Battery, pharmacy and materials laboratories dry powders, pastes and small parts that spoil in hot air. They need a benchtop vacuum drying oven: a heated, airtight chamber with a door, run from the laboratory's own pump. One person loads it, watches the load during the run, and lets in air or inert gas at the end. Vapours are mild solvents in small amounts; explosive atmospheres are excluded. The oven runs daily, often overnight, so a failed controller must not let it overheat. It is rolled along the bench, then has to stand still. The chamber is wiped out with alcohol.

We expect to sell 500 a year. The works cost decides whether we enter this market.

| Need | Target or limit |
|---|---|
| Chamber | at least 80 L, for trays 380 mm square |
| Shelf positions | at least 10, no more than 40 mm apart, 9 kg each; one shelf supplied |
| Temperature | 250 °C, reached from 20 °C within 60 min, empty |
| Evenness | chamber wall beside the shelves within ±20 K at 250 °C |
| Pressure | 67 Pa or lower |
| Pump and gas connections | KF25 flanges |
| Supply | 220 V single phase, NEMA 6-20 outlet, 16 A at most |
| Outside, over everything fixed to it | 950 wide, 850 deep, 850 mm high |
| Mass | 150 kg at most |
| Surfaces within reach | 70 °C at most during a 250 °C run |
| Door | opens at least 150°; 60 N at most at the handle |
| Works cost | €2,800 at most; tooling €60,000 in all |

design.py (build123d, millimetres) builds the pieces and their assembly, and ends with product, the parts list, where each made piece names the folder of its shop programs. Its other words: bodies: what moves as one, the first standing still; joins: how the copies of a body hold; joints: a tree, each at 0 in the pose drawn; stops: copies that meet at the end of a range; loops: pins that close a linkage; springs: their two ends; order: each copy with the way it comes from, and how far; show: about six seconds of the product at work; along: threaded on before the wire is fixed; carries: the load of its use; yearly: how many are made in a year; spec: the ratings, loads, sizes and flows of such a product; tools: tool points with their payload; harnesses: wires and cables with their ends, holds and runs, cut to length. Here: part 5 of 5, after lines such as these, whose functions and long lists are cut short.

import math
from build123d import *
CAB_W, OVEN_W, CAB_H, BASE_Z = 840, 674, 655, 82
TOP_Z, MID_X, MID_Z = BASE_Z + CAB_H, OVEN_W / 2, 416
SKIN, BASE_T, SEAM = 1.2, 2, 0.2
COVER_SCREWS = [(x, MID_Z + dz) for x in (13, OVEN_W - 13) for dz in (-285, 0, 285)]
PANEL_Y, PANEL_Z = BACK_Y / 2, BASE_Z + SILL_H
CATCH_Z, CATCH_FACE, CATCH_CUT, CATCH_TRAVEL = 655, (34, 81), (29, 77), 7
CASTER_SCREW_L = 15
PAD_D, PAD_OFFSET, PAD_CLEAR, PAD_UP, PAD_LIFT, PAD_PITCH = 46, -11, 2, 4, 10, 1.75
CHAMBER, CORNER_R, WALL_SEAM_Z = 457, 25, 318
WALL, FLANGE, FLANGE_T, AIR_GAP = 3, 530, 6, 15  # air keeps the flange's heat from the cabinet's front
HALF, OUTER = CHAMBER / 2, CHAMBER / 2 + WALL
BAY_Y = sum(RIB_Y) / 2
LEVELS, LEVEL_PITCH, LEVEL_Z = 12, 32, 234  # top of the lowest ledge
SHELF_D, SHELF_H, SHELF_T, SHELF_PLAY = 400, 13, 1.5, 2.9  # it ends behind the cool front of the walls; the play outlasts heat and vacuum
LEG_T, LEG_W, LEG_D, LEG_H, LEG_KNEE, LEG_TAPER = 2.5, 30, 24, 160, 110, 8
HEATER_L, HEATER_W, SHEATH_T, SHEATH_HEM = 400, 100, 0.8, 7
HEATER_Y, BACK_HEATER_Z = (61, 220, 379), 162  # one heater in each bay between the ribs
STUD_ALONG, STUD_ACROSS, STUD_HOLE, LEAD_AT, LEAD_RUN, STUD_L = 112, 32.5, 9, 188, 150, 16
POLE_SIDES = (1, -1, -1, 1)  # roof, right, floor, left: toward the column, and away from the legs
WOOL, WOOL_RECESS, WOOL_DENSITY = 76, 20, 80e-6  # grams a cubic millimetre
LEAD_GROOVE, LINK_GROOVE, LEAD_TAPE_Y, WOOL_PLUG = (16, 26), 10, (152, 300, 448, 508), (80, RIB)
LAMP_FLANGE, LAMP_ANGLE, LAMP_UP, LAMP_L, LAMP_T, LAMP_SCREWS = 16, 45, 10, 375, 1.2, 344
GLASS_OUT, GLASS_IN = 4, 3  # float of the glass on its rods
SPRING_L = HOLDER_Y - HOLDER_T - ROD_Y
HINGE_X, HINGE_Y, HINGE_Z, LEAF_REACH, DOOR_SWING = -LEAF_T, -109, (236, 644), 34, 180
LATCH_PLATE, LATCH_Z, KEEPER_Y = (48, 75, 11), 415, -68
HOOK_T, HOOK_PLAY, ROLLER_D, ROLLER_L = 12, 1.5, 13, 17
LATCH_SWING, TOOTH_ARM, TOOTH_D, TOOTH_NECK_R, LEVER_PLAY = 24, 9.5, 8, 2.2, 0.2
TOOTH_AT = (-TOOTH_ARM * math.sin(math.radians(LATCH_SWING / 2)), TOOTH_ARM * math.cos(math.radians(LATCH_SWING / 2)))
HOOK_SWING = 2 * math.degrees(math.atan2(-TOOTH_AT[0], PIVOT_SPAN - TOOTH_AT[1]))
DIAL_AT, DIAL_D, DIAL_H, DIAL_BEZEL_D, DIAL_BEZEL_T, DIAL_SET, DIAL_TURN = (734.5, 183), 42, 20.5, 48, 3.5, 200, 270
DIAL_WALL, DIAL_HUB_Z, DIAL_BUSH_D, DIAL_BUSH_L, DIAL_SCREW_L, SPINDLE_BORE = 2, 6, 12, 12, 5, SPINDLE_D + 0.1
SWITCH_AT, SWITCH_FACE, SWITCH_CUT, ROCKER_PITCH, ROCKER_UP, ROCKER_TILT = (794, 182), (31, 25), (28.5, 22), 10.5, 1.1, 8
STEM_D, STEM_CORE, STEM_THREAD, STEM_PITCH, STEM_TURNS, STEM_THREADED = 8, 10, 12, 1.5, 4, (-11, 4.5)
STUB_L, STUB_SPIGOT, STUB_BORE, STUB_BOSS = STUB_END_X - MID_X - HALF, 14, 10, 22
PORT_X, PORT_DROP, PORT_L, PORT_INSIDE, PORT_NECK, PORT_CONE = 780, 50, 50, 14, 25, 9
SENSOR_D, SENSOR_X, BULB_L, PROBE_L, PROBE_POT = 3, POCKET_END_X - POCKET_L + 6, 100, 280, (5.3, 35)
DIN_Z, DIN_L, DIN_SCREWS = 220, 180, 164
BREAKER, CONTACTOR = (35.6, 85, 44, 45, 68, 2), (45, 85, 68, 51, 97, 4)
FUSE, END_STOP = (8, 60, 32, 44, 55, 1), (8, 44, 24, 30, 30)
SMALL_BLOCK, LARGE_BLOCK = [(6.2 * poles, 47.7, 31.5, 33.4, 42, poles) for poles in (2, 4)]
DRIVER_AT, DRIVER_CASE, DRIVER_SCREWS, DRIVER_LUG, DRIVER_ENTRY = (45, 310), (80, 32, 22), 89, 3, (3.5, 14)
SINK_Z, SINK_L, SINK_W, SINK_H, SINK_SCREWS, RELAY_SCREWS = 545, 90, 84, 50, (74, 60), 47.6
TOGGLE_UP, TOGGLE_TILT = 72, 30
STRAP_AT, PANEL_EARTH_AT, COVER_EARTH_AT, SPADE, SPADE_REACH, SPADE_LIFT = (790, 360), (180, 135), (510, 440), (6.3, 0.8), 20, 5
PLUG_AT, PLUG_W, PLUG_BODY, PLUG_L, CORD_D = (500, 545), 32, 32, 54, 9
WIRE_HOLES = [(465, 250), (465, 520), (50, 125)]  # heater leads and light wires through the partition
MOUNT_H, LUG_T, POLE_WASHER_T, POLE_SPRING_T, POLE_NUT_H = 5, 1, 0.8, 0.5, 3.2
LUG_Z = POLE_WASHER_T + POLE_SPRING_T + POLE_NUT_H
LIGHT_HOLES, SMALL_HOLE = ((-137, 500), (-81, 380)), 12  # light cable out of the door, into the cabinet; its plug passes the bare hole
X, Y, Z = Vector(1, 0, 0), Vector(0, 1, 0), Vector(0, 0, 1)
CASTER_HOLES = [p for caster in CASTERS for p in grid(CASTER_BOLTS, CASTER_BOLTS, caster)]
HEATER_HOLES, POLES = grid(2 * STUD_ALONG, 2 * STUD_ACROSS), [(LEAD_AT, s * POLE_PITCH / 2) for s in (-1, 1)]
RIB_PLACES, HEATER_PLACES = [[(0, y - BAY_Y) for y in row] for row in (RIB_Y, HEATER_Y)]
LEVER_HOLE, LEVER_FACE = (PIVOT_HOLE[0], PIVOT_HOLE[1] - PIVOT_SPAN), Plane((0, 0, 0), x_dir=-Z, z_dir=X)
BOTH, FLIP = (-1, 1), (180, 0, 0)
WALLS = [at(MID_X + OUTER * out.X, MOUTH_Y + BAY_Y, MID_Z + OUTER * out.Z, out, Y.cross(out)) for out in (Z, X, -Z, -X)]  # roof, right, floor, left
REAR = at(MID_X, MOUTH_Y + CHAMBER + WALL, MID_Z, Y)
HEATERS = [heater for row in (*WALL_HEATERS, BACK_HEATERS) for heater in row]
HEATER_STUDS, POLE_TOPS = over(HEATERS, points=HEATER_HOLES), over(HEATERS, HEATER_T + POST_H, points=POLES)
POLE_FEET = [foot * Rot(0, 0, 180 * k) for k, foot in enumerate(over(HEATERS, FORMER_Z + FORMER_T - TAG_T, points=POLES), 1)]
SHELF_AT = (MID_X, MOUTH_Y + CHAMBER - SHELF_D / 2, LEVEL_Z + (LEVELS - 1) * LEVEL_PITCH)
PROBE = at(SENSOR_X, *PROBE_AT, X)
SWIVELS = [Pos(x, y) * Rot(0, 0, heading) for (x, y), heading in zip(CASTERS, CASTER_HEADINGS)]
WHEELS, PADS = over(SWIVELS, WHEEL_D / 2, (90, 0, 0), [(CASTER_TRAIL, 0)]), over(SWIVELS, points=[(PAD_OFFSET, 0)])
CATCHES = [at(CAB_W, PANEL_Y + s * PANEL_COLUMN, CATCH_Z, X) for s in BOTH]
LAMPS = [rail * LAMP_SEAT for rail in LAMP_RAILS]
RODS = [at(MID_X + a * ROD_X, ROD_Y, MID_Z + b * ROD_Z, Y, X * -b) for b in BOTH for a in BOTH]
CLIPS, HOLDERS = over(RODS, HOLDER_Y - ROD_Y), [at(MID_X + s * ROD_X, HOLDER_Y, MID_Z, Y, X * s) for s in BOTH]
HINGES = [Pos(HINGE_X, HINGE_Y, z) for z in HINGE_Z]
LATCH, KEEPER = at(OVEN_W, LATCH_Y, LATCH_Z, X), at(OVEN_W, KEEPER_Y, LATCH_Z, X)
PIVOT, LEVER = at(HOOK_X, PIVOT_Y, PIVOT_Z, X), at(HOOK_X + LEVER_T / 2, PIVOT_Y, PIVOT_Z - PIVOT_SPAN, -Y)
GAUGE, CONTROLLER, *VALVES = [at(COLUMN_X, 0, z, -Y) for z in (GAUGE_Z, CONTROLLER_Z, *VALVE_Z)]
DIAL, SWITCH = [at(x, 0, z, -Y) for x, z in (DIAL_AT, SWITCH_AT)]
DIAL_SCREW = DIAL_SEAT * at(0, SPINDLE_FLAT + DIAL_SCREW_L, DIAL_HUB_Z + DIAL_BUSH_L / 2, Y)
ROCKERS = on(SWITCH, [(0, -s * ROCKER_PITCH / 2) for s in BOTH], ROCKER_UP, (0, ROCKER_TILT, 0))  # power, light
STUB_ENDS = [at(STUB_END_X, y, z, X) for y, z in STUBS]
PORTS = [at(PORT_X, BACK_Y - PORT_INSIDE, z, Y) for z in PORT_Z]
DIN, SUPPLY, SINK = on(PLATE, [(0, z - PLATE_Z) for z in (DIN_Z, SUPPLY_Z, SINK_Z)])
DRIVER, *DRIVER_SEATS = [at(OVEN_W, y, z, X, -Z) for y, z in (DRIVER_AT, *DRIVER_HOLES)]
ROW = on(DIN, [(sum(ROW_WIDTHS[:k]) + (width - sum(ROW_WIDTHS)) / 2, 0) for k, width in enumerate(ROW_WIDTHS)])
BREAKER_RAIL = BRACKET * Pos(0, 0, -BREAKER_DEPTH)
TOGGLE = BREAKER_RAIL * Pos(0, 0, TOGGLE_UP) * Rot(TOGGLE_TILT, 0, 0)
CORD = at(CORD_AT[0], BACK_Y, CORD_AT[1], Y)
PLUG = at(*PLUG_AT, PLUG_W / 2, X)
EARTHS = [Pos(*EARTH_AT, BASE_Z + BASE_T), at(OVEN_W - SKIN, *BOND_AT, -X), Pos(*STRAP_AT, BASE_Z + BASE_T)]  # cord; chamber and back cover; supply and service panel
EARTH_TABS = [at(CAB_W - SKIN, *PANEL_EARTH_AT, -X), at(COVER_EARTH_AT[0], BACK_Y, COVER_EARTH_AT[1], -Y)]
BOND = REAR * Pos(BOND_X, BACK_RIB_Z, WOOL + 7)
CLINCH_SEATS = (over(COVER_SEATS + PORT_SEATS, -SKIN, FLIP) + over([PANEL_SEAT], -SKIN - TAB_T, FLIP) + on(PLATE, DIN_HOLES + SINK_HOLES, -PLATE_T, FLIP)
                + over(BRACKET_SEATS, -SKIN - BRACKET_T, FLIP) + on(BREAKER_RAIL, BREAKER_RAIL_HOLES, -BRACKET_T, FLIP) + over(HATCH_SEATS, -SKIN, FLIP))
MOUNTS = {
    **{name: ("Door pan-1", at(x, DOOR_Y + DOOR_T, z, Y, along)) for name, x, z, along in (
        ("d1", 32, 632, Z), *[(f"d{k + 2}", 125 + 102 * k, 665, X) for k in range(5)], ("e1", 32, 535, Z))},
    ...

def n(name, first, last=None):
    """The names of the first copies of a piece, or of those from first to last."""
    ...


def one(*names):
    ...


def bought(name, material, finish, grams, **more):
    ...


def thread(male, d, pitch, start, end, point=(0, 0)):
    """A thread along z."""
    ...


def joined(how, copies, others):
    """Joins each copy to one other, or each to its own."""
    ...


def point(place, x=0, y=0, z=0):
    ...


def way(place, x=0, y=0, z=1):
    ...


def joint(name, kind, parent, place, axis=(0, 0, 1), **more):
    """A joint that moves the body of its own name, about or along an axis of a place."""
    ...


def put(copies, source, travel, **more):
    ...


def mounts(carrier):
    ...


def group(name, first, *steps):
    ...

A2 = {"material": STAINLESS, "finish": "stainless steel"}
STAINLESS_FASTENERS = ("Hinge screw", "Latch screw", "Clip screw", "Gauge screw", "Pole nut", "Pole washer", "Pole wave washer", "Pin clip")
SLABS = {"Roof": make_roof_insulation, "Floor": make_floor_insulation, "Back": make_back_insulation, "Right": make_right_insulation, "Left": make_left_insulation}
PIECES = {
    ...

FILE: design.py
    "Caster screw": bought(f"projection weld screw M6 x {CASTER_SCREW_L}, head 14 x 2.2, steel 8.8", "bolt steel 23MnB4", "bright steel", 5.4, threads=[thread(True, 6, 1, -2, -CASTER_SCREW_L)]),
    "Leg lock washer": bought("spring lock washer M8, DIN 127 B, 8.1 x 14.8 x 2", "zinc steel", "zinc steel", 1.6),
    "Gauge seal": bought("flat sealing ring for a gauge G1/4, EN 837-1, 5.2 x 9.5 x 1.5, copper", "copper", "copper", 0.7),
    "Guard stud": bought("weld stud M5 x 12, ISO 13918 PT, steel 4.8, copper plated", "mild steel S235", "copper", 1.6, threads=[thread(True, 5, 0.8, 2, 12)]),
    **{name: {"bought": standard, **(A2 if name in STAINLESS_FASTENERS else {})} for standard, names in {
        "ISO7045 M3x4": ["Supply screw"], "ISO7045 M3x6": ["Driver screw"], "ISO7045 M3x8": ["Gauge screw", "Strip screw"], "ISO7045 M4x6": ["Clip screw", "Rail screw", "Bracket screw", "Hatch screw"],
        "ISO7045 M4x8": ["Panel screw", "Cover screw", "Plate screw", "Sink screw"], "ISO7045 M4x10": ["Port screw", "Relay screw"], "TAPPING 2.9x9.5": ["Controller screw"],
        f"ISO4026 M3x{DIAL_SCREW_L}": ["Dial screw"], "ISO4762 M6x12": ["Hinge screw"], "ISO10642 M4x10": ["Bezel screw"], "ISO10642 M6x20": ["Latch screw"], "ISO4017 M8x30": ["Leg bolt"],
        "ISO4762 M6x25": ["Slide stop screw"], "ISO10642 M6x25": ["Slide screw"],
        "ISO4032 M3": ["Gauge nut", "Strip nut"], "ISO4032 M4": ["Pole nut"], "ISO7040 M5": ["Guard nut"], "ISO7040 M6": ["Stop nut"],
        "ISO7089 M4": ["Pole washer"], "ISO7089 M6": ["Stop washer"], "DIN137 M4": ["Pole wave washer"], "DIN6799 6": ["Pin clip"],
        "CLINCH M3": ["Driver nut"], "CLINCH M4": ["Clinch nut"], "CLINCH M6": ["Beam nut"], "STANDOFF M4x10": ["Standoff"], "STUD M4x8": ["Panel peg"],
    }.items() for name in names},
}

VALVE_NAMES, KNOBS, ROCKER_NAMES = ("vacuum valve", "vent valve"), one("Vacuum knob", "Vent knob"), ("power switch", "light switch")
RIBBONS = [ribbon for k in range(1, 5) for ribbon in (f"Front heater-{k}", *n("Wall heater", 2 * k - 1, 2 * k))] + n("Back heater", 3)
BLOCKS = n("Small terminal block", 2) + n("Large terminal block", 2)
BODIES = {
    "cabinet": one("Base"),
    "door": one("Door pan", "Door hinge bar", "Nut plate", "Guard pane", "Warning label", "Heat shield", "Latch base", "Lever pin", "Latch shim", "Wave washer", "Latch pivot", "Small grommet") + n("Door beam", 2) + n("Beam nut", 4)
    + n("Guard stud", 12) + n("Guard washer", 6) + n("Guard nut", 6) + n("Lamp rail", 2) + n("Lamp rail nut", 6) + n("LED strip", 2) + n("Strip screw", 4) + n("Strip nut", 4)
    + n("Glass rod", 4) + n("Glass spring", 4) + n("Stop washer", 4) + n("Stop nut", 4)
    + n("Door leaf", 2) + n("Pivot bush", 4) + n("Hinge screw", 9, 16) + n("Latch screw", 4) + mounts("Door pan-1"),
    "glass": one("Glass") + n("Glass pad", 4) + n("Side pad", 4) + n("Glass holder", 2) + n("Glass clip", 4) + n("Clip screw", 8),
    "latch": one("Latch lever", "Latch grip"),
    "hook": one("Latch hook", "Latch bush"),
    "roller": one("Keeper roller"),
    "shelf": one("Shelf"),
    **{name: [f"Valve stem-{k}", knob, f"Knob pin-{k}"] for k, (name, knob) in enumerate(zip(VALVE_NAMES, KNOBS), 1)},
    "pointer": one("Gauge pointer"),
    "safety dial": one("Thermostat spindle", "Dial", "Dial bush", "Dial screw"),
    **{name: [f"Rocker-{k}"] for k, name in enumerate(ROCKER_NAMES, 1)},
    "breaker": one("Breaker toggle"),
    **{f"catch {k}": [f"Catch slider-{k}"] for k in (1, 2)},
    **{f"{body} {k}": [f"Caster {piece}-{k}" for piece in pieces] for k in range(1, 5) for body, pieces in (("swivel", ["frame"]), ("wheel", ["wheel"]), ("pad", ["thumbwheel", "pad"]))},
}

JOINS = [
    *joined("weld", n("Base rail", 2) + one("Wall", "Rear wall", "Partition", "Cabinet hinge bar", "Earth stud") + ["Earth stud-3"], "Base-1"),
    *joined("weld", n("Caster screw", 16), [f"Base rail-{1 + (x > MID_X)}" for x, _ in CASTER_HOLES]),  # projection welds
    *joined("weld", n("Earth tab", 2), one("Service panel", "Back cover")),  # spot welds
    *joined("weld", one("Wall", "Rear wall", "Partition", "Cabinet hinge bar", "Panel tab"), "Top-1"),
    *joined("weld", one("Wall", "Rear wall") + ["Earth stud-2"], "Partition-1"),
    *joined("weld", one("Cabinet hinge bar", "Keeper plate"), "Wall-1"),
    *joined("press", n("Clinch nut", len(CLINCH_SEATS)), 3 * one("Wall") + 7 * one("Rear wall") + one("Panel tab") + 6 * one("Mounting plate") + 4 * one("Breaker bracket") + 2 * one("Rear wall")),
    *joined("press", n("Standoff", 4) + n("Driver nut", 2), "Partition-1"),
    *joined("press", n("Panel peg", 2), "Service panel-1"),
    *joined("snap", n("Catch housing", 2), "Service panel-1"),
    *joined("weld", one("Chamber tray", "Chamber back", "Chamber flange") + n("Hoop rib", 4) + n("Hoop rib", 7, 8) + n("Shelf rail", 2, 6) + n("Shelf rail", 8, 12) + n("Hold down", 2) + n("Stub", 3), "Chamber hood-1"),
    *joined("weld", one("Chamber back", "Chamber flange") + n("Hoop rib", 3, 8) + n("Shelf rail", 2) + n("Shelf rail", 7, 8), "Chamber tray-1"),
    *joined("weld", n("Hoop rib", 8), n("Hoop rib", 3, 8) + n("Hoop rib", 2)),
    *joined("weld", n("Back rib", 2), "Chamber back-1"),
    *joined("weld", n("Chamber leg", 4), [f"Hoop rib-{k}" for k in (7, 3, 8, 4)]),
    *joined("weld", n("Leg foot", 4), n("Chamber leg", 4)),
    *joined("weld", n("Sling nut", 2), n("Hoop rib", 2)),  # projection welds
    *joined("weld", n("Sensor pocket", 2), one("Chamber hood", "Chamber tray")),  # one fillet, as far as the wall is flat
    *joined("weld", n("Heater brace", len(POLE_FEET)), [bridge for bridge in n("Pole bridge", len(HEATERS)) for _ in POLES]),
    *joined("weld", n("Heater stud", len(HEATER_STUDS)), ["Chamber back-1" if way(stud)[1] else "Chamber hood-1" if stud.position.Z > WALL_SEAM_Z else "Chamber tray-1" for stud in HEATER_STUDS]),
    *joined("braze", n("Terminal tab", len(POLE_FEET)), n("Heater pole", len(POLE_FEET))),
    *joined("weld", n("Terminal tab", len(POLE_FEET)), [ribbon for ribbon in RIBBONS for _ in POLES]),  # spot welds
    ["Bond stud-1", "Back rib-2", "weld"],
    ["Gasket rim-1", "Chamber flange-1", "weld"],  # all round, as are the seams of walls, back, flange and stubs; ribs and rails are stitched
    ["Gasket-1", "Gasket rim-1", "press"],
    ["Throat trim-1", "Wall-1", "press"],
    ["Probe-1", "Small grommet-3", "press"],
    *joined("rests", n("Insulation plug", 2), n("Hoop rib", 2)),
    *joined("weld", n("Insulation pin", 4), sorted(n("Back rib", 2) * 2)),
    *joined("clamp", n("Insulation clip", 4), n("Insulation pin", 4)),
    *joined("tie", n("Insulation band", 2), "Right insulation-1"),  # each goes round all four slabs
    *joined("weld", one("Door hinge bar", "Nut plate") + n("Door beam", 2) + n("Guard stud", 12), "Door pan-1"),
    *joined("weld", n("Door beam", 2), "Door hinge bar-1"),
    *joined("press", n("Beam nut", 4), sorted(n("Door beam", 2) * 2)),
    ["Warning label-1", "Guard pane-1", "glue"],
    *joined("glue", n("LED strip", 2), n("Lamp rail", 2)),  # their own tape carries the heat; screws hold them
    *joined("glue", n("Glass pad", 4) + n("Side pad", 4), "Glass-1"),  # heat-proof RTV silicone, on both sides of each glass pad
    *joined("glue", n("Glass pad", 4), n("Glass holder", 2) * 2),
    *joined("press", n("Pivot bush", 4) + one("Latch bush"), sorted(n("Door leaf", 2) * 2) + one("Latch hook")),
    ["Latch pivot-1", "Latch base-1", "glue"],  # heat-proof thread locker, as on glass rods and the screws of clips, hinges and latch
    *joined("press", one("Lever pin", "Keeper pin"), one("Latch base", "Keeper")),
    ["Latch grip-1", "Latch lever-1", "overmould"],
    *joined("press", n("Knob pin", 2) + n("Valve seat", 2), n("Valve stem", 2) + n("Valve body", 2)),
    # A nut swages two ferrules onto each tube end, and can be undone; the fittings' taper threads are sealed with PTFE tape
    *joined("crimp", one("Chamber tube", "Vent tube") * 2 + n("Port tube", 2) * 2, n("Union", 2) + n("Elbow", 3, 4) + n("Elbow", 2) + n("Union", 3, 4)),
    *joined("crimp", one("Gauge union", "Gauge elbow"), "Gauge tube-1"),
    *joined("weld", n("Port", 2), "Port plate-1"),
    *joined("clamp", n("Clamp half", 2), "Port-2"),
    *joined("clamp", n("Clamp half", 2), "Inlet filter-1"),
    *joined("clamp", n("Clamp half", 2), "Clamp bolt-1"),
    *joined("crimp", one("Gauge window", "Gauge dial"), "Gauge case-1"),  # the dial is screwed to the movement, which isn't drawn
    ["Thermostat capillary-1", "Thermostat-1", "solder"],
    *joined("press", n("Caster pad", 4), n("Caster thumbwheel", 4)),  # the pad is captive on the thumbwheel, and needn't turn with it
    ["Fascia-1", "Controller case-1", "glue"],
    ["Display-1", "Controller board-1", "solder"],
    ["Dial-1", "Dial bush-1", "overmould"],
    ["Switch housing-1", "Wall-1", "snap"],
    *joined("clamp", n("End stop", 2), "DIN rail-1"),
    *joined("glue", n("Tie mount", len(MOUNTS)), [carrier for carrier, _ in MOUNTS.values()]),
]

OPEN = {"latch": LATCH_SWING, "door": 110}
VALVE_OPEN = 360 * STEM_TURNS
PAD_RANGE = [round(360 * travel / PAD_PITCH) for travel in (-PAD_UP, PAD_CLEAR + PAD_LIFT)]
JOINTS = [
    joint("door", "hinge", "cabinet", HINGES[0], (0, 0, -1), range=[0, DOOR_SWING], after={"latch": LATCH_SWING}, holds_by="hand"),
    joint("latch", "hinge", "door", LEVER, (-1, 0, 0), range=[0, LATCH_SWING], holds_by=one("Wave washer", "Latch hook")),  # through its tooth
    joint("hook", "hinge", "door", PIVOT, holds_by=one("Wave washer", "Latch hook")),  # the washer, 1.6 high when free, is drawn flat
    joint("roller", "hinge", "cabinet", KEEPER * Pos(0, 0, LATCH_PLATE[2] + ROLLER_L / 2)),
    joint("glass", "slide", "door", HOLDERS[0], range=[-GLASS_OUT, GLASS_IN], after=OPEN),
    joint("shelf", "slide", "cabinet", Pos(*SHELF_AT), (0, -1, 0), range=[0, CHAMBER], after=OPEN, comes_out=True, lifts_off=True),
    *[joint(name, "screw", "cabinet", valve, pitch=STEM_PITCH, range=[0, VALVE_OPEN]) for name, valve in zip(VALVE_NAMES, VALVES)],
    joint("pointer", "hinge", "cabinet", GAUGE, range=[0, 270], holds_by="load"),  # the gauge's own Bourdon tube turns it
    joint("safety dial", "hinge", "cabinet", DIAL, range=[DIAL_SET - DIAL_TURN, DIAL_SET], holds_by=one("Thermostat", "Thermostat spindle")),
    *[joint(name, "hinge", "cabinet", rocker, (0, 1, 0), range=[-2 * ROCKER_TILT, 0], holds_by=["Switch housing-1", f"Rocker-{k}"]) for k, (name, rocker) in enumerate(zip(ROCKER_NAMES, ROCKERS), 1)],
    joint("breaker", "hinge", "cabinet", TOGGLE, (1, 0, 0), range=[-2 * TOGGLE_TILT, 0], holds_by=one("Breaker", "Breaker toggle")),
    *[joint(f"catch {k}", "slide", "cabinet", catch, (0, -1, 0), range=[0, CATCH_TRAVEL], holds_by=[f"Catch housing-{k}", f"Catch slider-{k}"]) for k, catch in enumerate(CATCHES, 1)],
    *[joint(f"swivel {k}", "hinge", "cabinet", swivel * Pos(0, 0, 66)) for k, swivel in enumerate(SWIVELS, 1)],
    *[joint(f"wheel {k}", "hinge", f"swivel {k}", wheel) for k, wheel in enumerate(WHEELS, 1)],
    *[joint(f"pad {k}", "screw", f"swivel {k}", pad * Pos(0, 0, 50), (0, 0, -1), pitch=PAD_PITCH, range=PAD_RANGE) for k, pad in enumerate(PADS, 1)],
]


def heater_steps(k):
    """Builds a heater aside, and clamps it to its wall. The sheath slides on with its hems still open, and is then pressed shut"""
    place, poles, studs = HEATERS[k - 1], (2 * k - 1, 2 * k), (4 * k - 3, 4 * k)
    out, back = way(place), way(place, z=-1)
    return [
        *[group(f"pole {j}", f"Heater pole-{j}", put(f"Terminal tab-{j}", out, 70)) for j in poles],
        group(f"heater {k}", f"Mica former-{k}",
              *[put(f"@pole {j}", out, 10) for j in poles], {"put": [RIBBONS[k - 1]], "in_place": "wound"},
              put(f"Sole mica-{k}", back, 10), put(f"Lid mica-{k}", out, 70), put(f"Heater lid-{k}", out, 70),
              put(f"Heater sheath-{k}", way(place, -1, 0, 0), HEATER_L + 10),
              # The first nut only flattens the wave washer; a spanner holds it while the second is tightened on the lug
              *[put(n(name, *poles), out, 70) for name in ("Pole insulator", "Pole washer", "Pole wave washer", "Pole nut")]),
        group(f"braces {k}", f"Pole bridge-{k}", put(n("Heater brace", *poles), back, 20)),
        *[put(copies, out, 120) for copies in (f"@heater {k}", f"@braces {k}", n("Disc spring", *studs), n("Heater nut", *studs))],  # with nickel anti-seize
    ]


CHAMBER_STEPS = group(
    "chamber", "Chamber hood-1",
    put("Chamber tray-1", -Z, 20), put("Chamber back-1", Y, 20), put("Chamber flange-1", -Y, 20), put("Gasket rim-1", -Y, 20),
    put(n("Shelf rail", LEVELS) + n("Hold down", 2), -Y, 500), put(n("Stub", 3), X, 20),
    *[put(n("Heater stud", 4 * k + 1, 4 * k + 4), way(heater), 20) for k, heater in enumerate(HEATERS)],
    *[step for k in (1, 2) for step in (group(f"roof rib {k}", f"Hoop rib-{k}", put(f"Sling nut-{k}", -Z, 60)), put(f"@roof rib {k}", Z, 120))],
    *[put(n("Hoop rib", 2 * k - 1, 2 * k), way(wall), 120) for k, wall in enumerate(WALLS[1:], 2)], put("Sensor pocket-1", Z, 60), put("Sensor pocket-2", -Z, 60),
    put(n("Back rib", 2), Y, 20), put(n("Insulation pin", 4) + one("Bond stud"), Y, 20),
    *[step for k in range(1, 5) for step in (group(f"leg {k}", f"Leg foot-{k}", put(f"Chamber leg-{k}", Z, 20)), put(f"@leg {k}", -Z, LEG_H))],
    # The weldment is now leak-tested and passivated; the heaters go on after that
    *[step for k in range(1, len(HEATERS) + 1) for step in heater_steps(k)],
    *[put(f"{name} insulation-1", out, 120) for name, out in zip(SLABS, (Z, -Z, Y, X, -X))],
    {"put": n("Insulation band", 2), "in_place": "tied"}, put(n("Insulation clip", 4), Y, 20), put("Bond nut-1", Y, 30),
    *[put(n("Pole nut", len(POLE_TOPS) + 2 * k + 1, len(POLE_TOPS) + 2 * k + 2), way(heater), 60) for k, heater in enumerate(HEATERS)],
    put(n("Insulation plug", 2), Z, WOOL),  # once a hoist has set the chamber on a lift table, level with the slides
)
CABINET_STEPS = [
    *[group(f"rail {k}", f"Base rail-{k}", put(n("Caster screw", 4 * k - 3, 4 * k) + n("Caster screw", 4 * k + 5, 4 * k + 8), Z, 20)) for k in (1, 2)],
    group("partition", "Partition-1", put(n("Standoff", 4) + n("Driver nut", 2), -X, 20), put("Earth stud-2", -X, 20)),
    group("wall", "Wall-1", put(n("Clinch nut", 3), -Y, 20), put(one("Cabinet hinge bar", "Keeper plate"), Z, 700)),
    group("rear wall", "Rear wall-1", put(n("Clinch nut", 4, 10) + n("Clinch nut", 22, 23), -Y, 40)),
    group("panel tab", "Panel tab-1", put("Clinch nut-11", -X, 10)),
    {"put": ["Base-1"]}, put("@rail 1", Z, 30), put("@rail 2", Z, 30), put(["Earth stud-1", "Earth stud-3"], Z, 30), put("@partition", Z, 30), put("@wall", Z, 700), put("@rear wall", Z, 700),
    put("Top-1", Z, 30), {"put": ["@panel tab"], "path": [[0, 0, -30], [30, 0, 0]]},
    *[put([f"Caster {piece}-{k}" for piece in ("plate", "frame", "wheel", "thumbwheel", "pad")], -Z, 90) for k in range(1, 5)],
    *[{"put": n("Caster nut", 16)[k::2], "path": [[0, 0, -6.1], [s * 20, 0, 0], [0, 0, -80]]} for k, s in enumerate(BOTH)],
    *[{"put": copies, "path": [[0, 0, 35], [0, 500, 0]]} for copies in (n("Chamber slide", 2), n("Slide stop screw", 2) + n("Slide screw", 2))], put(n("Slide nut", 4), -Z, 90),
    put(n("Grommet", 4) + ["Small grommet-3"], X, 10), put("Small grommet-2", -X, 10), put(mounts("Partition-1"), X, 15),
    {"put": mounts("Wall-1"), "path": [[0, 10, 0], [20, 0, 0], [0, 600, 0]]},
    put("Throat trim-1", -Y, 10), CHAMBER_STEPS, put("@chamber", Y, 620),
    put(n("Leg sleeve", 3), -Z, 100), put(n("Leg washer", 4), -Z, 90), put(n("Leg lock washer", 4), -Z, 90), put(n("Leg bolt", 4), -Z, 110),
    put("Bond nut-2", Y, 40), {"put": ["Earth nut-2"], "path": [[-30, 0, 0], [0, 40, 0]]},
]
COLUMN_STEPS = [
    {"put": one("Thermostat", "Thermostat spindle"), "path": [[0, 28, 0], [0, 0, 130], [0, 30, 0], [140, 0, 0]]}, {"put": ["Thermostat capillary-1"], "in_place": "threaded"},
    group("switchgear", "Mounting plate-1",
          put(n("Clinch nut", 12, 17), -X, 10), put("DIN rail-1", X, 20), put(n("Rail screw", 2), X, 20), put(mounts("Mounting plate-1"), X, 20),
          *[put(copy, Y, DIN_L) for copy in one("End stop", "Contactor") + n("Fuse terminal", 2) + BLOCKS + ["End stop-2"]],
          put("Power supply-1", X, 120), put(n("Supply screw", 2), -X, 20), put("Heat sink-1", X, 120), put(n("Sink screw", 4), X, 120), put("Relay-1", X, 60), put(n("Relay screw", 2), X, 70)),
    put("@switchgear", X, 180), put(n("Plate screw", 4), X, 180), put("LED driver-1", X, 180), put(n("Driver screw", 2), X, 180),
    group("mains breaker", "Breaker bracket-1", put(n("Clinch nut", 18, 21), -Y, 70), put("Breaker rail-1", Y, 70), put(n("Rail screw", 3, 4), Y, 80), put(one("Breaker", "Breaker toggle"), X, 60)),
    {"put": ["@mains breaker"], "path": [[0, -60, 0], [160, 0, 0]]}, put(n("Bracket screw", 2), Y, 30),
    put(one("Mains plug", "Plug blades"), Y, 30), put("Cord gland-1", Y, 30), {"put": ["Cord gland nut-1"], "path": [[0, -50, 0], [60, 0, 0]]},
    put("Dial bezel-1", -Y, 110), put(n("Bezel screw", 2), -Y, 120), group("dial", "Dial bush-1", put("Dial-1", -Y, 20)), put("@dial", -Y, 110), put("Dial screw-1", way(DIAL_SCREW), 25),
    put(["Switch housing-1", *n("Rocker", 2)], -Y, 140), {"put": ["Earth nut-1", "Earth nut-3"], "path": [[0, 0, 30], [70, 0, 0]]},
    group("controller board", "Controller board-1", put("Display-1", -Y, 20)),
    group("controller", "Controller case-1", put("Fascia-1", -Y, 10), put("Keypad-1", Y, 50), put("@controller board", Y, 50), put(n("Controller screw", 4), Y, 50)),
    put("@controller", -Y, 150),
    *[{"put": copies, "path": [[0, 40, 0], [140, 0, 0]]} for copies in (["Controller clamp-1"], n("Controller screw", 5, 6))],
    put(one("Gauge case", "Gauge dial", "Gauge pointer", "Gauge window"), -Y, 150), put(n("Gauge screw", 3), -Y, 120),
    *[{"put": copies, "path": [[0, 50, 0], [130, 0, 0]]} for copies in (n("Gauge nut", 3), ["Gauge seal-1"], ["Gauge union-1"])],
    put("Probe-1", X, 460), put(n("Elbow", 3, 4) + ["Gauge elbow-1"], X, 190),
    {"put": ["Gauge tube-1"], "path": [[0, 20, 0], [160, 0, 0]]},
    *[step for k, (name, knob) in enumerate(zip(VALVE_NAMES, KNOBS), 1) for step in (
        group(f"{name} body", f"Valve body-{k}", put(f"Valve seat-{k}", -Y, 60), put(f"Union-{k}", Y, 20), put(f"Elbow-{k}", X, 20)),
        {"put": [f"@{name} body"], "path": [[0, 45, 0], [120, 0, 0]]}, put(f"Valve washer-{k}", -Y, 110), put(f"Valve nut-{k}", -Y, 110),
        group(f"{name} cartridge", f"Valve bonnet-{k}", put(f"Valve stem-{k}", Y, 60), put(f"Valve packing-{k}", -Y, 50), put(f"Valve gland-{k}", -Y, 40), put(f"Bonnet seal-{k}", Y, 60)),
        put(f"@{name} cartridge", -Y, 150), put(knob, -Y, 80), put(f"Knob pin-{k}", Z, 30))],
    {"put": one("Chamber tube", "Vent tube"), "path": [[0, 20, 0], [30, 0, 0], [0, -20, 0], [130, 0, 0]]},
    {"put": n("Port tube", 2), "path": [[0, 20, 0], [0, 0, -30], [0, -26, 0], [100, 0, 0]]},
    group("ports", "Port plate-1", put(n("Port", 2), Y, 30), put(n("Union", 3, 4), -Y, 20)),
    put("@ports", Y, 80), put(n("Port screw", 4), Y, 50),
    put(one("Centring ring", "Centring seal"), Y, 10), put("Inlet filter-1", Y, 10), put("Clamp half-1", -Z, 320), {"put": ["Clamp half-2"], "path": [[0, 0, 30], [0, 60, 0]]}, put("Clamp bolt-1", X, 50),
]
DOOR_STEPS = [
    group("glass", "Glass-1",
          put(n("Glass pad", 2), -Z, 20), put(n("Glass pad", 3, 4), Z, 20), put(n("Side pad", 2), -X, 10), put(n("Side pad", 3, 4), X, 10),
          put(n("Glass holder", 2), -Y, 20), put(n("Glass clip", 4), Y, 30), put(n("Clip screw", 8), Y, 30)),
    *[group(f"lamp {k}", f"Lamp rail-{k}", put(f"LED strip-{k}", way(lamp), 10), put(n("Strip screw", 2 * k - 1, 2 * k), way(lamp), 15), put(n("Strip nut", 2 * k - 1, 2 * k), way(lamp, z=-1), 15))
      for k, lamp in enumerate(LAMPS, 1)],
    *[group(f"bushed leaf {k}", f"Door leaf-{k}", put(f"Pivot bush-{2 * k - 1}", -Z, 40), put(f"Pivot bush-{2 * k}", Z, 40)) for k in (1, 2)],
    *[group(f"hinge {k}", f"Cabinet leaf-{k}", put([f"Thrust washer-{k}", f"Thrust washer-{k + 2}"], -Y, 30), put(f"@bushed leaf {k}", -Y, 30), put(f"Hinge pin-{k}", Z, 90), put(f"Pin clip-{k}", -X, 20))
      for k in (1, 2)],
    group("door", "Door pan-1",
          {"put": ["Door hinge bar-1"], "path": [[20, 0, 0], [0, 60, 0]]}, {"put": ["Nut plate-1"], "path": [[-20, 0, 0], [0, 60, 0]]},
          *[step for k in (1, 2) for step in (group(f"beam {k}", f"Door beam-{k}", put(n("Beam nut", 2 * k - 1, 2 * k), -Y, 20)), put(f"@beam {k}", Y, 60))],
          *[put(copies, Y, 60) for copies in (n("Guard stud", 12), "Guard pane-1", n("Guard washer", 6), n("Guard nut", 6), "@lamp 1", "@lamp 2", n("Lamp rail nut", 6))], put("Warning label-1", -Y, 20), put("Small grommet-1", -X, 10),
          put(mounts("Door pan-1"), Y, 60), put("Heat shield-1", Y, 60),
          put(n("Glass rod", 4), Y, 60), put(n("Glass spring", 4), Y, 60), put("@glass", Y, 30), put(n("Stop washer", 4), Y, 30), put(n("Stop nut", 4), Y, 30),
          put("@hinge 1", -X, 20), put("@hinge 2", -X, 20), put(n("Hinge screw", 9, 16), -X, 30),
          group("latch base", "Latch base-1", put("Lever pin-1", X, 20)), put("@latch base", X, 20), put(n("Latch screw", 4), X, 30)),
    put("Gasket-1", -Y, 30), put("Shelf-1", -Y, 500),
    put("@door", -Y, 80), put(n("Hinge screw", 8), -X, 30),
    group("keeper", "Keeper-1", put("Keeper roller-1", X, 30), put("Keeper pin-1", X, 30)), put("@keeper", X, 40), put(n("Latch screw", 5, 8), X, 30),
    group("lever", "Latch lever-1", put("Latch grip-1", -Z, 130)), group("hook", "Latch hook-1", put("Latch bush-1", -X, 20)),
    put("Latch shim-1", X, 20), put("@lever", X, 30), put("@hook", X, 30), put("Wave washer-1", X, 20), put("Latch pivot-1", X, 30),  # pin and tooth are greased
]
COVER_STEPS = [
    put("Breaker cover-1", Y, 80), put(n("Hatch screw", 2), Y, 80),
    group("back cover", "Back cover-1", put("Earth tab-2", -Y, 20)), put("@back cover", Y, 30), put(n("Cover screw", len(COVER_SCREWS)), Y, 20),
    group("service panel", "Service panel-1", put(n("Panel peg", 2), Z, 10), put("Earth tab-1", -X, 20)),
    {"put": ["@service panel"], "turn": {"at": [CAB_W, PANEL_Y, PANEL_Z], "axis": [0, 1, 0], "angle": 3}, "path": [[0, 0, 8], [40, 0, 0]]},
    # The catches are snapped in on the bench, and their bolts held back as the panel is hung
    *[{"put": [f"Catch housing-{k}", f"Catch slider-{k}"], "turn": {"at": point(catch, 0, CATCH_FACE[1] / 2), "axis": [0, -1, 0], "angle": 20}, "path": [[10, 0, -40], [30, 0, 0]]}
      for k, catch in enumerate(CATCHES, 1)],
    put("Panel screw-1", X, 20),
]


# Wiring
# Both poles of the supply, L1 and L2, are live; the terminals marked N take L2. The two-pole breaker at the back isolates the oven.
# 220 V, 13.6 A: cord, gland, C16 breaker, contactor, solid-state relay, terminals, five walls in parallel, each with three heaters in series (2.7 A). The thinnest of these wires, 1.5 mm2 in PTFE, bears 16.7 A.
# Earth: the cord's has a stud of its own; straps bond the chamber with its heaters, the service panel and the back cover. Only 12 V enters the door.
# 220 V, 0.3 A: a 2 A fuse in each pole, power rocker, then the 12 V supply; through the safety thermostat, the contactor's coil; through the light rocker, the LED driver.
# 12 V, 0.2 A from the supply: controller board, which drives the relay and reads the Pt100. 12 V, 0.6 A from the driver: a plug pair in the door, its two LED strips.
# From the front of the rail: contactor; fuses of L2 and L1; blocks for the fused L2, the switched L1, the heaters' L2 and the heaters' L1.


def wire_end(copy, by, place, out, **pins):
    """Wire ends at points of a place."""
    middle = [sum(p[axis] for p in pins.values()) / len(pins) for axis in range(3)]
    return {"on": copy, "by": by, "at": point(place, *middle), "out": way(place, *out), "pins": {name: point(place, *p) for name, p in pins.items()}}


def rail_end(copy, place, unit, side, **poles):
    """Ferrules in the entries at one side of a unit on a rail; the count of poles runs on into its neighbours."""
    width, height, shoulder, _, _, count = unit
    return wire_end(copy, "ferrule", place, (0, side, 0), **{name: ((k - (count - 1) / 2) * width / count, side * height / 2, 7.5 + shoulder / 2) for name, k in poles.items()})


def block_end(k, side, **poles):
    return rail_end(BLOCKS[k], ROW[4 + k], LARGE_BLOCK if k > 1 else SMALL_BLOCK, side, **poles)


def driver_end(side, *pins):
    aside, up = DRIVER_ENTRY
    return wire_end("LED driver-1", "ferrule", DRIVER, (side, 0, 0), **{name: (side * DRIVER_CASE[0] / 2, s * aside, up) for name, s in zip(pins, BOTH)})


def ties(radius, names, **more):
    return {name: {"tie": f"Tie mount-{k}", "at": point(place, z=MOUNT_H + radius), "along": way(place, 1, 0, 0), **more}
            for k, (name, (_, place)) in enumerate(MOUNTS.items(), 1) if name[0] in names}


def tape(slab_name, place, x, y, along, sunk=0):
    """Foil tape over leads on the insulation."""
    return {"by": "tape", "on": f"{slab_name} insulation-1", "at": point(place, x, y, WOOL + 5 - sunk), "along": way(place, *along)}


def pole_row(wall):
    """The numbers of a wall's poles in the order of the current: from the front, or on the back from the top."""
    count = len(HEATER_Y) * len(POLES)
    return sorted(range(wall * count, (wall + 1) * count), key=lambda j: POLE_TOPS[j].position.dot(Y - Z))


def pole_lug(wall, j, heading):
    """A ring on a pole; its heading turns from along the row toward the middle of the wall."""
    side = [*POLE_SIDES, 1][wall]
    return {"on": f"Heater pole-{j + 1}", "by": "ring M4", "at": point(POLE_TOPS[j], z=LUG_Z), "out": way([*WALLS, REAR][wall] * Rot(0, 0, side * heading), 0, 1, 0), "row": way(POLE_TOPS[j])}


def heater_link(wall, k):
    """Joins a heater to the next, over a rib."""
    a, b = pole_row(wall)[2 * k - 1:2 * k + 1]
    span = POLE_TOPS[b].position - POLE_TOPS[a].position
    name, bow = f"{WALL_NAMES[wall]} heater link {k}", point(Pos(span / 2) * POLE_TOPS[a], z=LUG_Z + 9)
    return {"name": name, "after": "Left insulation-1", "ends": {"a": pole_lug(wall, a, 0), "b": pole_lug(wall, b, 180)}, "runs": [["a", round(span.length) - 20, bow, "b"]],
            "wires": [[name.lower(), "a.1", "b.1", HEATER_WIRE, HEATER_AMPS]]}

def heater_leads(name, side, hole, walls, column):
    """The leads of some walls: along grooves in the insulation to the back, through a grommet, to one side of the terminal blocks. Over the back, free lengths and tapes take turns."""
    ends, runs, keys = {}, [], [WALL_NAMES[wall].lower() for wall in walls]
    holds = {"gather": tape("Right", REAR, OUTER + 14, MID_Z - hole[1], X), "edge": tape("Right", REAR, OUTER + WOOL - 20, MID_Z - hole[1], X), **ties(4.5, column[1][0], after="Plate screw-1")}
    for key, (wall, course) in zip(keys, walls.items()):
        first, *_, last = pole_row(wall)
        tapes = {f"{key} tape {j}": tape("Back", REAR, *place) for j, place in enumerate(course[1::2], 1)}
        length, *onward = [step for pair in zip(course[::2], [*tapes, "gather"]) for step in pair]
        holds |= tapes
        if wall < len(WALLS):
            frame, groove = WALLS[wall], POLE_SIDES[wall] * LEAD_RUN
            ends |= {f"{key} L": pole_lug(wall, first, 50), f"{key} N": pole_lug(wall, last, 90)}
            holds |= {f"{key} {j}": tape(WALL_NAMES[wall], frame, groove, y - BAY_Y, Y, LEAD_GROOVE[1] + 1) for j, y in enumerate(LEAD_TAPE_Y, 1)}
            runs += [[f"{key} L", 110, f"{key} 1", 149, f"{key} 2", 149, f"{key} 3"], [f"{key} N", 80, point(frame, groove, HEATER_PLACES[-1][1] + 30, WOOL - 20), f"{key} 3"],
                     [f"{key} 3", 61, f"{key} 4", length, point(frame, groove, CHAMBER + WALL + WOOL - BAY_Y + 12, WOOL - 36), *onward]]
        else:
            ends |= {f"{key} L": pole_lug(wall, first, 50), f"{key} N": pole_lug(wall, last, -100)}
            runs += [[f"{key} L", length, *onward], [f"{key} N", 65, "gather"]]
    runs.append({"via": ["gather", 43, "edge", column[0], [OVEN_W, *hole], *column[1:-1]], "cover": "ties"})
    for k, pole, first, length in zip((2, 3), "NL", (LARGE_BLOCK[5] - len(walls), 0), column[-1]):
        ends[pole] = {**block_end(k, side, **{str(j + 1): first + j for j in range(len(walls))}), "after": "Plate screw-1"}
        runs.append([column[-2], length, pole])
    wires = [[f"heater {net}", f"{key} {pole}.1", f"{pole}.{k}", HEATER_WIRE, HEATER_AMPS] for k, key in enumerate(keys, 1) for pole, net in (("L", "L1"), ("N", "L2"))]
    return {"name": name, "after": "Left insulation-1", "ends": ends, "holds": holds, "runs": runs, "wires": wires}


def cover_strap(name, after, stud, out, tab, length):
    """Earths a cover; it is long enough to be pulled off its tab once the cover is lifted away."""
    ends = {"stud": {"on": f"Earth stud-{stud}", "by": "ring M5", "at": point(EARTHS[stud - 1], z=1 + LUG_T), "out": list(out), "row": way(EARTHS[stud - 1])},
            "tab": wire_end(f"Earth tab-{tab}", "spade 6.3", EARTH_TABS[tab - 1], (1, 0, 0), PE=(SPADE_REACH - 4, 0, SPADE_LIFT + SPADE[1] / 2))}
    return {"name": name, "after": after, "ends": ends, "runs": [["stud", length, "tab"]], "wires": [["PE", "stud.1", "tab.PE", "2.5 mm2 green-yellow silicone"]]}


WALL_NAMES, HEATER_WIRE, HEATER_AMPS = ("Roof", "Right", "Floor", "Left", "Back"), "1.5 mm2 white PTFE", 2.7
RELAY = SINK * Pos(0, 0, SINK_H + 17.5)
SUPPLY_PINS = {name: (32, 7.62 * k - 3.5, 17.5) for k, name in enumerate(("L", "N", "PE", "minus", "plus"), -2)}
LIGHT_PLUG, LIGHT_WIRES = point(MOUNTS["e1"][1], x=48, z=MOUNT_H + 4), ((1, "plus", "red"), (2, "minus", "black"))
HARNESSES = [
    {"name": "Mains cord", "after": "Cord gland nut-1",
     "ends": {"mains": {"on": "Mains plug-1", "by": "mould", "at": point(PLUG, z=PLUG_L), "out": list(X)},
              "strip": {"by": "strip", "at": point(CORD, z=-30), "along": list(-Y)},
              "breaker": rail_end("Breaker-1", BREAKER_RAIL, BREAKER, 1, L=0, N=1),
              "earth": {"on": "Earth stud-1", "by": "ring M5", "at": point(EARTHS[0], z=1), "out": list(X), "row": list(Z)}},
     "holds": {"gland": {"by": "Cord gland-1", "at": point(CORD, z=15), "along": list(Y)}},
     "runs": [["mains", 320, "gland", 45, "strip"], {"via": ["strip", 105, "breaker"], "cover": "sleeve"}, ["strip", 170, "earth"]],  # the earth is the last to come taut; 2 m hang outside, drawn short
     "cables": [{"kind": "3x2.5 cable", "d": CORD_D, "from": "mains", "to": "strip", "cores": [["L1", "L", "L", "brown", 13.9], ["L2", "N", "N", "black", 13.9], ["PE", "PE", "PE", "green-yellow", 0]]}],
     "wires": [["L1", "strip.L", "breaker.L", "2.5 mm2 brown", 13.9], ["L2", "strip.N", "breaker.N", "2.5 mm2 black", 13.9], ["PE", "strip.PE", "earth.1", "2.5 mm2 green-yellow"]]},
    {"name": "Chamber bond", "after": "Leg bolt-1",
     "ends": {"chamber": {"on": "Bond stud-1", "by": "ring M6", "at": point(BOND), "out": list(X), "row": list(Y)},
              "earth": {"on": "Earth stud-2", "by": "ring M5", "at": point(EARTHS[1], z=1), "out": list(-Z), "row": list(-X)}},
     "runs": [["chamber", 150, "earth"]],
     "wires": [["PE", "chamber.1", "earth.1", "2.5 mm2 green-yellow PTFE"]]},
    cover_strap("Service panel strap", "Switch housing-1", 3, -Y, 1, 230),
    cover_strap("Back cover strap", "Leg bolt-1", 2, Z, 2, 220),
    *[heater_link(wall, k) for wall in range(len(WALL_NAMES)) for k in range(1, len(HEATER_Y))],
    heater_leads("Upper heater leads", 1, WIRE_HOLES[1],
                 {0: [135, (145, -185, Y), 145], 1: [120], 3: [135, (-190, -160, X), 149, (-48, -130, X), 148, (96, -108, X), 149]},
                 [125, "u1", 116, "u2", 95, "u3", 95, "u4", (145, 125)]),
    heater_leads("Lower heater leads", -1, WIRE_HOLES[0],
                 {2: [110, (135, 215, Y), 140], 4: [145, (150, -60, Y), 148, (150, 85, Y), 145]},
                 [115, "l1", 100, "l2", (150, 130)]),
    {"name": "Column", "after": "Switch housing-1",
     "ends": {"breaker": rail_end("Breaker-1", BREAKER_RAIL, BREAKER, -1, L=0, N=1),
              "earth": {"on": "Earth stud-3", "by": "ring M5", "at": point(EARTHS[2], z=1), "out": list(-X), "row": list(Z)},
              "contactor in": rail_end("Contactor-1", ROW[1], CONTACTOR, -1, A1=0, A2=1, N=2, L=3),
              "contactor out": rail_end("Contactor-1", ROW[1], CONTACTOR, 1, N=2, L=3),
              **{f"fuse {pole} {end}": rail_end(f"Fuse terminal-{k}", ROW[1 + k], FUSE, side, **{pole: 0}) for k, pole in enumerate("NL", 1) for end, side in (("in", -1), ("out", 1))},
              "return in": block_end(0, -1, N1=0, N2=1), "return out": block_end(0, 1, N1=0, N2=1),
              "control in": block_end(1, -1, L1=0, L2=1), "control out": block_end(1, 1, L1=0, L2=1),
              "heater return": block_end(2, 1, N=0), "heater live": block_end(3, 1, L=3),
              "supply": {**wire_end("Power supply-1", "fork M3", SUPPLY, (1, 0, 0), **{name: SUPPLY_PINS[name] for name in ("L", "N", "PE")}), "row": list(X)},
              "relay": {**wire_end("Relay-1", "fork M4", RELAY, (0, -1, 0), line=(-12.7, -24.3, 0), load=(12.7, -24.3, 0)), "row": list(X)},
              **{rocker: wire_end("Switch housing-1", "spade 6.3", SWITCH, (0, 0, -1), **{name: (x, s * ROCKER_PITCH / 2, -22) for name, x in (("line", -10), ("load", 0), ("lamp", 10))})
                 for rocker, s in (("power", 1), ("light", -1))},
              "driver": driver_end(-1, "L", "N"),
              "thermostat": wire_end("Thermostat-1", "spade 6.3", DIAL, (0, 1, 0), line=(-10, 24, -SKIN - 21), load=(10, 24, -SKIN - 21))},
     "holds": ties(5, "m"),
     "runs": [["breaker", 140, "m0", 64, "m1", 125, "m2", 42, "m3", 85, "m4", 150, "m5", 62, "m6", 75, "m7", 85, "m8", 105, "m9", 135, "relay"],
              ["earth", 140, "m1"], ["m2", 100, "control in"], ["m2", 112, "return in"], ["m3", 90, "fuse L in"], ["m3", 100, "fuse N in"], ["m3", 90, "contactor in"],
              ["m4", 150, "power"], ["m4", 150, "light"], ["m4", 145, "thermostat"], ["m5", 106, "m10", 65, "driver"],
              ["m6", 85, "fuse N out"], ["m6", 90, "fuse L out"], ["m6", 105, "return out"], ["m6", 110, "control out"], ["m7", 85, "contactor out"], ["m7", 80, "heater return"], ["m8", 110, "heater live"], ["m8", 60, "supply"]],
     "wires": [["L1", "breaker.L", "contactor in.L", "2.5 mm2 brown silicone", 13.9], ["L2", "breaker.N", "contactor in.N", "2.5 mm2 black silicone", 13.9],
               ["relay L1", "contactor out.L", "relay.line", "2.5 mm2 brown silicone", 13.6], ["heater L1", "relay.load", "heater live.L", "2.5 mm2 brown silicone", 13.6],
               ["heater L2", "contactor out.N", "heater return.N", "2.5 mm2 black silicone", 13.6],
               ["L1", "contactor in.L", "fuse L in.L", "2.5 mm2 brown silicone", 0.3], ["L2", "contactor in.N", "fuse N in.N", "2.5 mm2 black silicone", 0.3],
               ["fused L1", "fuse L out.L", "power.line", "0.75 mm2 red", 0.3], ["fused L2", "fuse N out.N", "return out.N2", "0.75 mm2 black", 0.3],
               ["control L1", "power.load", "control in.L1", "0.75 mm2 red", 0.3], ["fused L2", "return in.N1", "power.lamp", "0.75 mm2 black", 0.01],
               ["control L1", "control in.L2", "thermostat.line", "0.75 mm2 red", 0.05], ["coil", "thermostat.load", "contactor in.A1", "0.75 mm2 red", 0.05],
               ["fused L2", "return in.N2", "contactor in.A2", "0.75 mm2 black", 0.05],
               ["control L1", "control out.L1", "supply.L", "0.75 mm2 red", 0.1], ["fused L2", "return out.N1", "supply.N", "0.75 mm2 black", 0.2], ["PE", "earth.1", "supply.PE", "1.5 mm2 green-yellow"],
               ["control L1", "control out.L2", "light.line", "0.75 mm2 red", 0.1], ["light L1", "light.load", "driver.L", "0.75 mm2 red", 0.1],
               ["fused L2", "supply.N", "driver.N", "0.75 mm2 black", 0.1], ["fused L2", "power.lamp", "light.lamp", "0.75 mm2 black", 0.01]]},
    {"name": "Controller leads", "after": "@controller",
     "ends": {"supply": {**wire_end("Power supply-1", "fork M3", SUPPLY, (1, 0, 0), **{name: SUPPLY_PINS[name] for name in ("minus", "plus")}), "row": list(X)},
              "board": {"board": "Controller board-1", "ref": "J1", "after": "Controller screw-5"},
              "relay": {**wire_end("Relay-1", "fork M4", RELAY, (0, 1, 0), plus=(12.7, 24.3, 0), minus=(-12.7, 24.3, 0)), "row": list(X)}},
     "holds": ties(2.5, "s"),
     "runs": [{"via": ["supply", 70, "s1", 70, "s2", 90, "s3"], "cover": "sleeve"}, ["s3", 115, "board"], ["s3", 85, "s4", 110, "relay"]],
     "wires": [["+12V", "supply.plus", "board.1", "AWG22 red", 0.2], ["GND", "supply.minus", "board.2", "AWG22 black", 0.2],
               ["SSR+", "board.3", "relay.plus", "AWG22 orange", 0.02], ["SSR-", "board.4", "relay.minus", "AWG22 grey", 0.02]]},
    {"name": "Light feed", "after": "Throat trim-1",
     "ends": {"driver": {**driver_end(1, "plus", "minus"), "after": "Driver screw-1"},
              "plug": {"on": "Door pan-1", "by": "JST SM 2", "at": LIGHT_PLUG, "out": list(-Z), "row": list(X), "mates": "Door lights.plug", "after": "Hinge screw-1"}},
     "holds": ties(2.5, "of") | ties(2.5, "e", after="Hinge screw-1"),
     "runs": [{"via": ["driver", 75, "o1", 255, [OVEN_W, *WIRE_HOLES[2]], [OVEN_W - 14, -60, WIRE_HOLES[2][1]], "f1"], "cover": "white sleeve"},
              ["f1", 141, "f2", 141, "f3", 141, "f4", 141, "f5", 105, "f6", 126, "f7"],
              {"via": ["f7", 260, [0, *LIGHT_HOLES[1]], [HINGE_X, HINGE_Y, 440], [0, *LIGHT_HOLES[0]], "e1"], "cover": "white sleeve"}, ["e1", 38, "plug"]],
     "wires": [[f"LED {pin}", f"driver.{pin}", f"plug.{k}", f"AWG22 {colour} silicone", 0.6] for k, pin, colour in LIGHT_WIRES]},
    {"name": "Door lights", "after": "Tie mount-1",
     "ends": {"plug": {"on": "Door pan-1", "by": "JST SM 2", "at": LIGHT_PLUG, "out": list(Z), "row": list(X), "mates": "Light feed.plug"},
              **{side: wire_end(f"LED strip-{k}", "solder", lamp, (0, s, 0), plus=(-2, s * (LAMP_L / 2 - 2), 2), minus=(2, s * (LAMP_L / 2 - 2), 2))
                 for k, (side, lamp, s) in enumerate(zip(("left", "right"), LAMPS, (1, -1)), 1)}},
     "holds": ties(2.5, "d"),
     "runs": [["plug", 39, "d1", 135, "d2", 103, "d3", 103, "d4", 103, "d5", 103, "d6"], *[{"via": [tie, 85, side], "cover": "white sleeve"} for tie, side in (("d2", "left"), ("d6", "right"))]],
     "wires": [[f"LED {pin}", start, f"{side}.{pin}", f"AWG22 {colour} silicone", amps]
               for k, pin, colour in LIGHT_WIRES for start, side, amps in ((f"plug.{k}", "left", 0.6), (f"left.{pin}", "right", 0.3))]},
    {"name": "Probe lead", "after": "Probe-1",
     "ends": {"probe": {"on": "Probe-1", "by": "lead", "at": point(PROBE, z=PROBE_L + PROBE_POT[1]), "out": list(X), "row": list(Z), "pitch": 1.4}, "board": {"board": "Controller board-1", "ref": "J2"}},
     "holds": ties(2, "p"),
     "runs": [{"via": ["probe", 120, "p1", 150, "board"], "cover": "twisted"}],
     "wires": [[net, f"probe.{k}", f"board.{k}", f"AWG24 {colour} PTFE", 0.001] for k, (net, colour) in enumerate((("RTD-", "white"), ("RTD+", "red"), ("FORCE+", "red")), 1)]},
]

VACUUM = (one("Chamber tray", "Chamber hood", "Chamber back", "Chamber flange", "Gasket rim", "Gasket", "Glass", "Chamber tube", "Vent tube", "Gauge elbow", "Gauge tube", "Gauge union", "Gauge seal")
          + n("Stub", 3) + n("Elbow", 4) + n("Union", 4)
          + [copy for name in ("Valve body", "Valve seat", "Valve bonnet", "Bonnet seal", "Valve stem", "Valve packing", "Port tube", "Port") for copy in n(name, 2)])

product = {
    "name": "Benchtop vacuum drying oven, 90 L",
    "yearly": 500,
    "pieces": PIECES,
    "bodies": BODIES,
    "joins": JOINS,
    "joints": JOINTS,
    "stops": [
        {"joint": "door", "at": DOOR_SWING, "between": one("Door leaf", "Cabinet leaf")},
        {"joint": "latch", "at": 0, "between": one("Latch hook", "Keeper roller")},
        {"joint": "latch", "at": LATCH_SWING, "between": one("Latch lever", "Latch hook")},
        {"joint": "glass", "at": -GLASS_OUT, "between": one("Glass holder", "Glass rod")},
        {"joint": "glass", "at": GLASS_IN, "between": one("Glass holder", "Stop washer")},
        {"joint": "shelf", "at": 0, "between": one("Shelf", "Chamber back")},
        *[{"joint": name, "at": angle, "between": [f"Valve stem-{k}", f"{seat}-{k}"]} for k, name in enumerate(VALVE_NAMES, 1) for angle, seat in ((0, "Valve seat"), (VALVE_OPEN, "Valve bonnet"))],
    ],
    "loops": [{"between": ["hook", "latch"], "type": "slot", "at": point(LEVER * LEVER_FACE.location, *TOOTH_AT), "axis": list(X), "along": way(PIVOT * Rot(0, 0, -HOOK_SWING / 2), 0, 1, 0)}],
    "springs": [{"copy": f"Glass spring-{k}", "from": ["door", point(rod)], "to": ["glass", point(rod, z=SPRING_L)]} for k, rod in enumerate(RODS, 1)],
    "harnesses": HARNESSES,
    "order": CABINET_STEPS + COLUMN_STEPS + DOOR_STEPS + COVER_STEPS,
    "show": [
        {"move": {"latch": LATCH_SWING}, "seconds": 0.4},
        {"move": {"door": OPEN["door"]}, "seconds": 1},
        {"move": {"shelf": 200}, "seconds": 0.6},
        {"move": {"shelf": 0}, "seconds": 0.6},
        {"move": {"door": 0}, "seconds": 1},
        {"move": {"latch": 0}, "seconds": 0.4},
        {"move": {"vacuum valve": VALVE_OPEN, "pointer": 265}, "seconds": 1.2},
        {"move": {"safety dial": 90}, "light": True, "seconds": 0.5},
        {"move": {"vacuum valve": 0}, "seconds": 0.6},
        {"move": {"vent valve": VALVE_OPEN, "pointer": 0}, "seconds": 1},
    ],
    "tools": [{"on": "Shelf-1", "at": point(Pos(*SHELF_AT), z=SHELF_T), "payload_kg": 9}],
    "carries": [{"on": ["Shelf-1"], "newtons": 90}],
    "spec": {
        "grams": 119500, "volts": 220, "watts": 3000, "mbar": 0.67, "bake_c": 250, "range_c": [20, 250],
        "size": [863, 738, TOP_Z],  # over hinges, latches and vent filter
        "vacuum": VACUUM,
        "wetted": VACUUM + one("Shelf") + n("Shelf rail", LEVELS) + n("Hold down", 2),
        "hot": dict.fromkeys(RIBBONS, 350) | dict.fromkeys(n("Heater sheath", len(HEATERS)), 300),  # at the end of warming up; the sheaths then settle at 265
        "flows": [{"of": gas, "bar": 1, "in": point(port, z=PORT_L - 12), "out": point(stub, z=5 - STUB_L), "open": {name: VALVE_OPEN}, "shut": {name: 0}}
                  for gas, name, port, stub in zip(("air", "nitrogen"), VALVE_NAMES, PORTS, STUB_ENDS)],
        "loads": [{"in": "Chamber hood-1", "bar": -1}, {"joint": "latch", "newtons": 80}, *[{"joint": name, "newton_metres": 1.5} for name in VALVE_NAMES]],
        "mates": [[f"Port-{k}", "KF25 flange", point(port, z=PORT_L), way(port)] for k, port in enumerate(PORTS, 1)],
    },
}
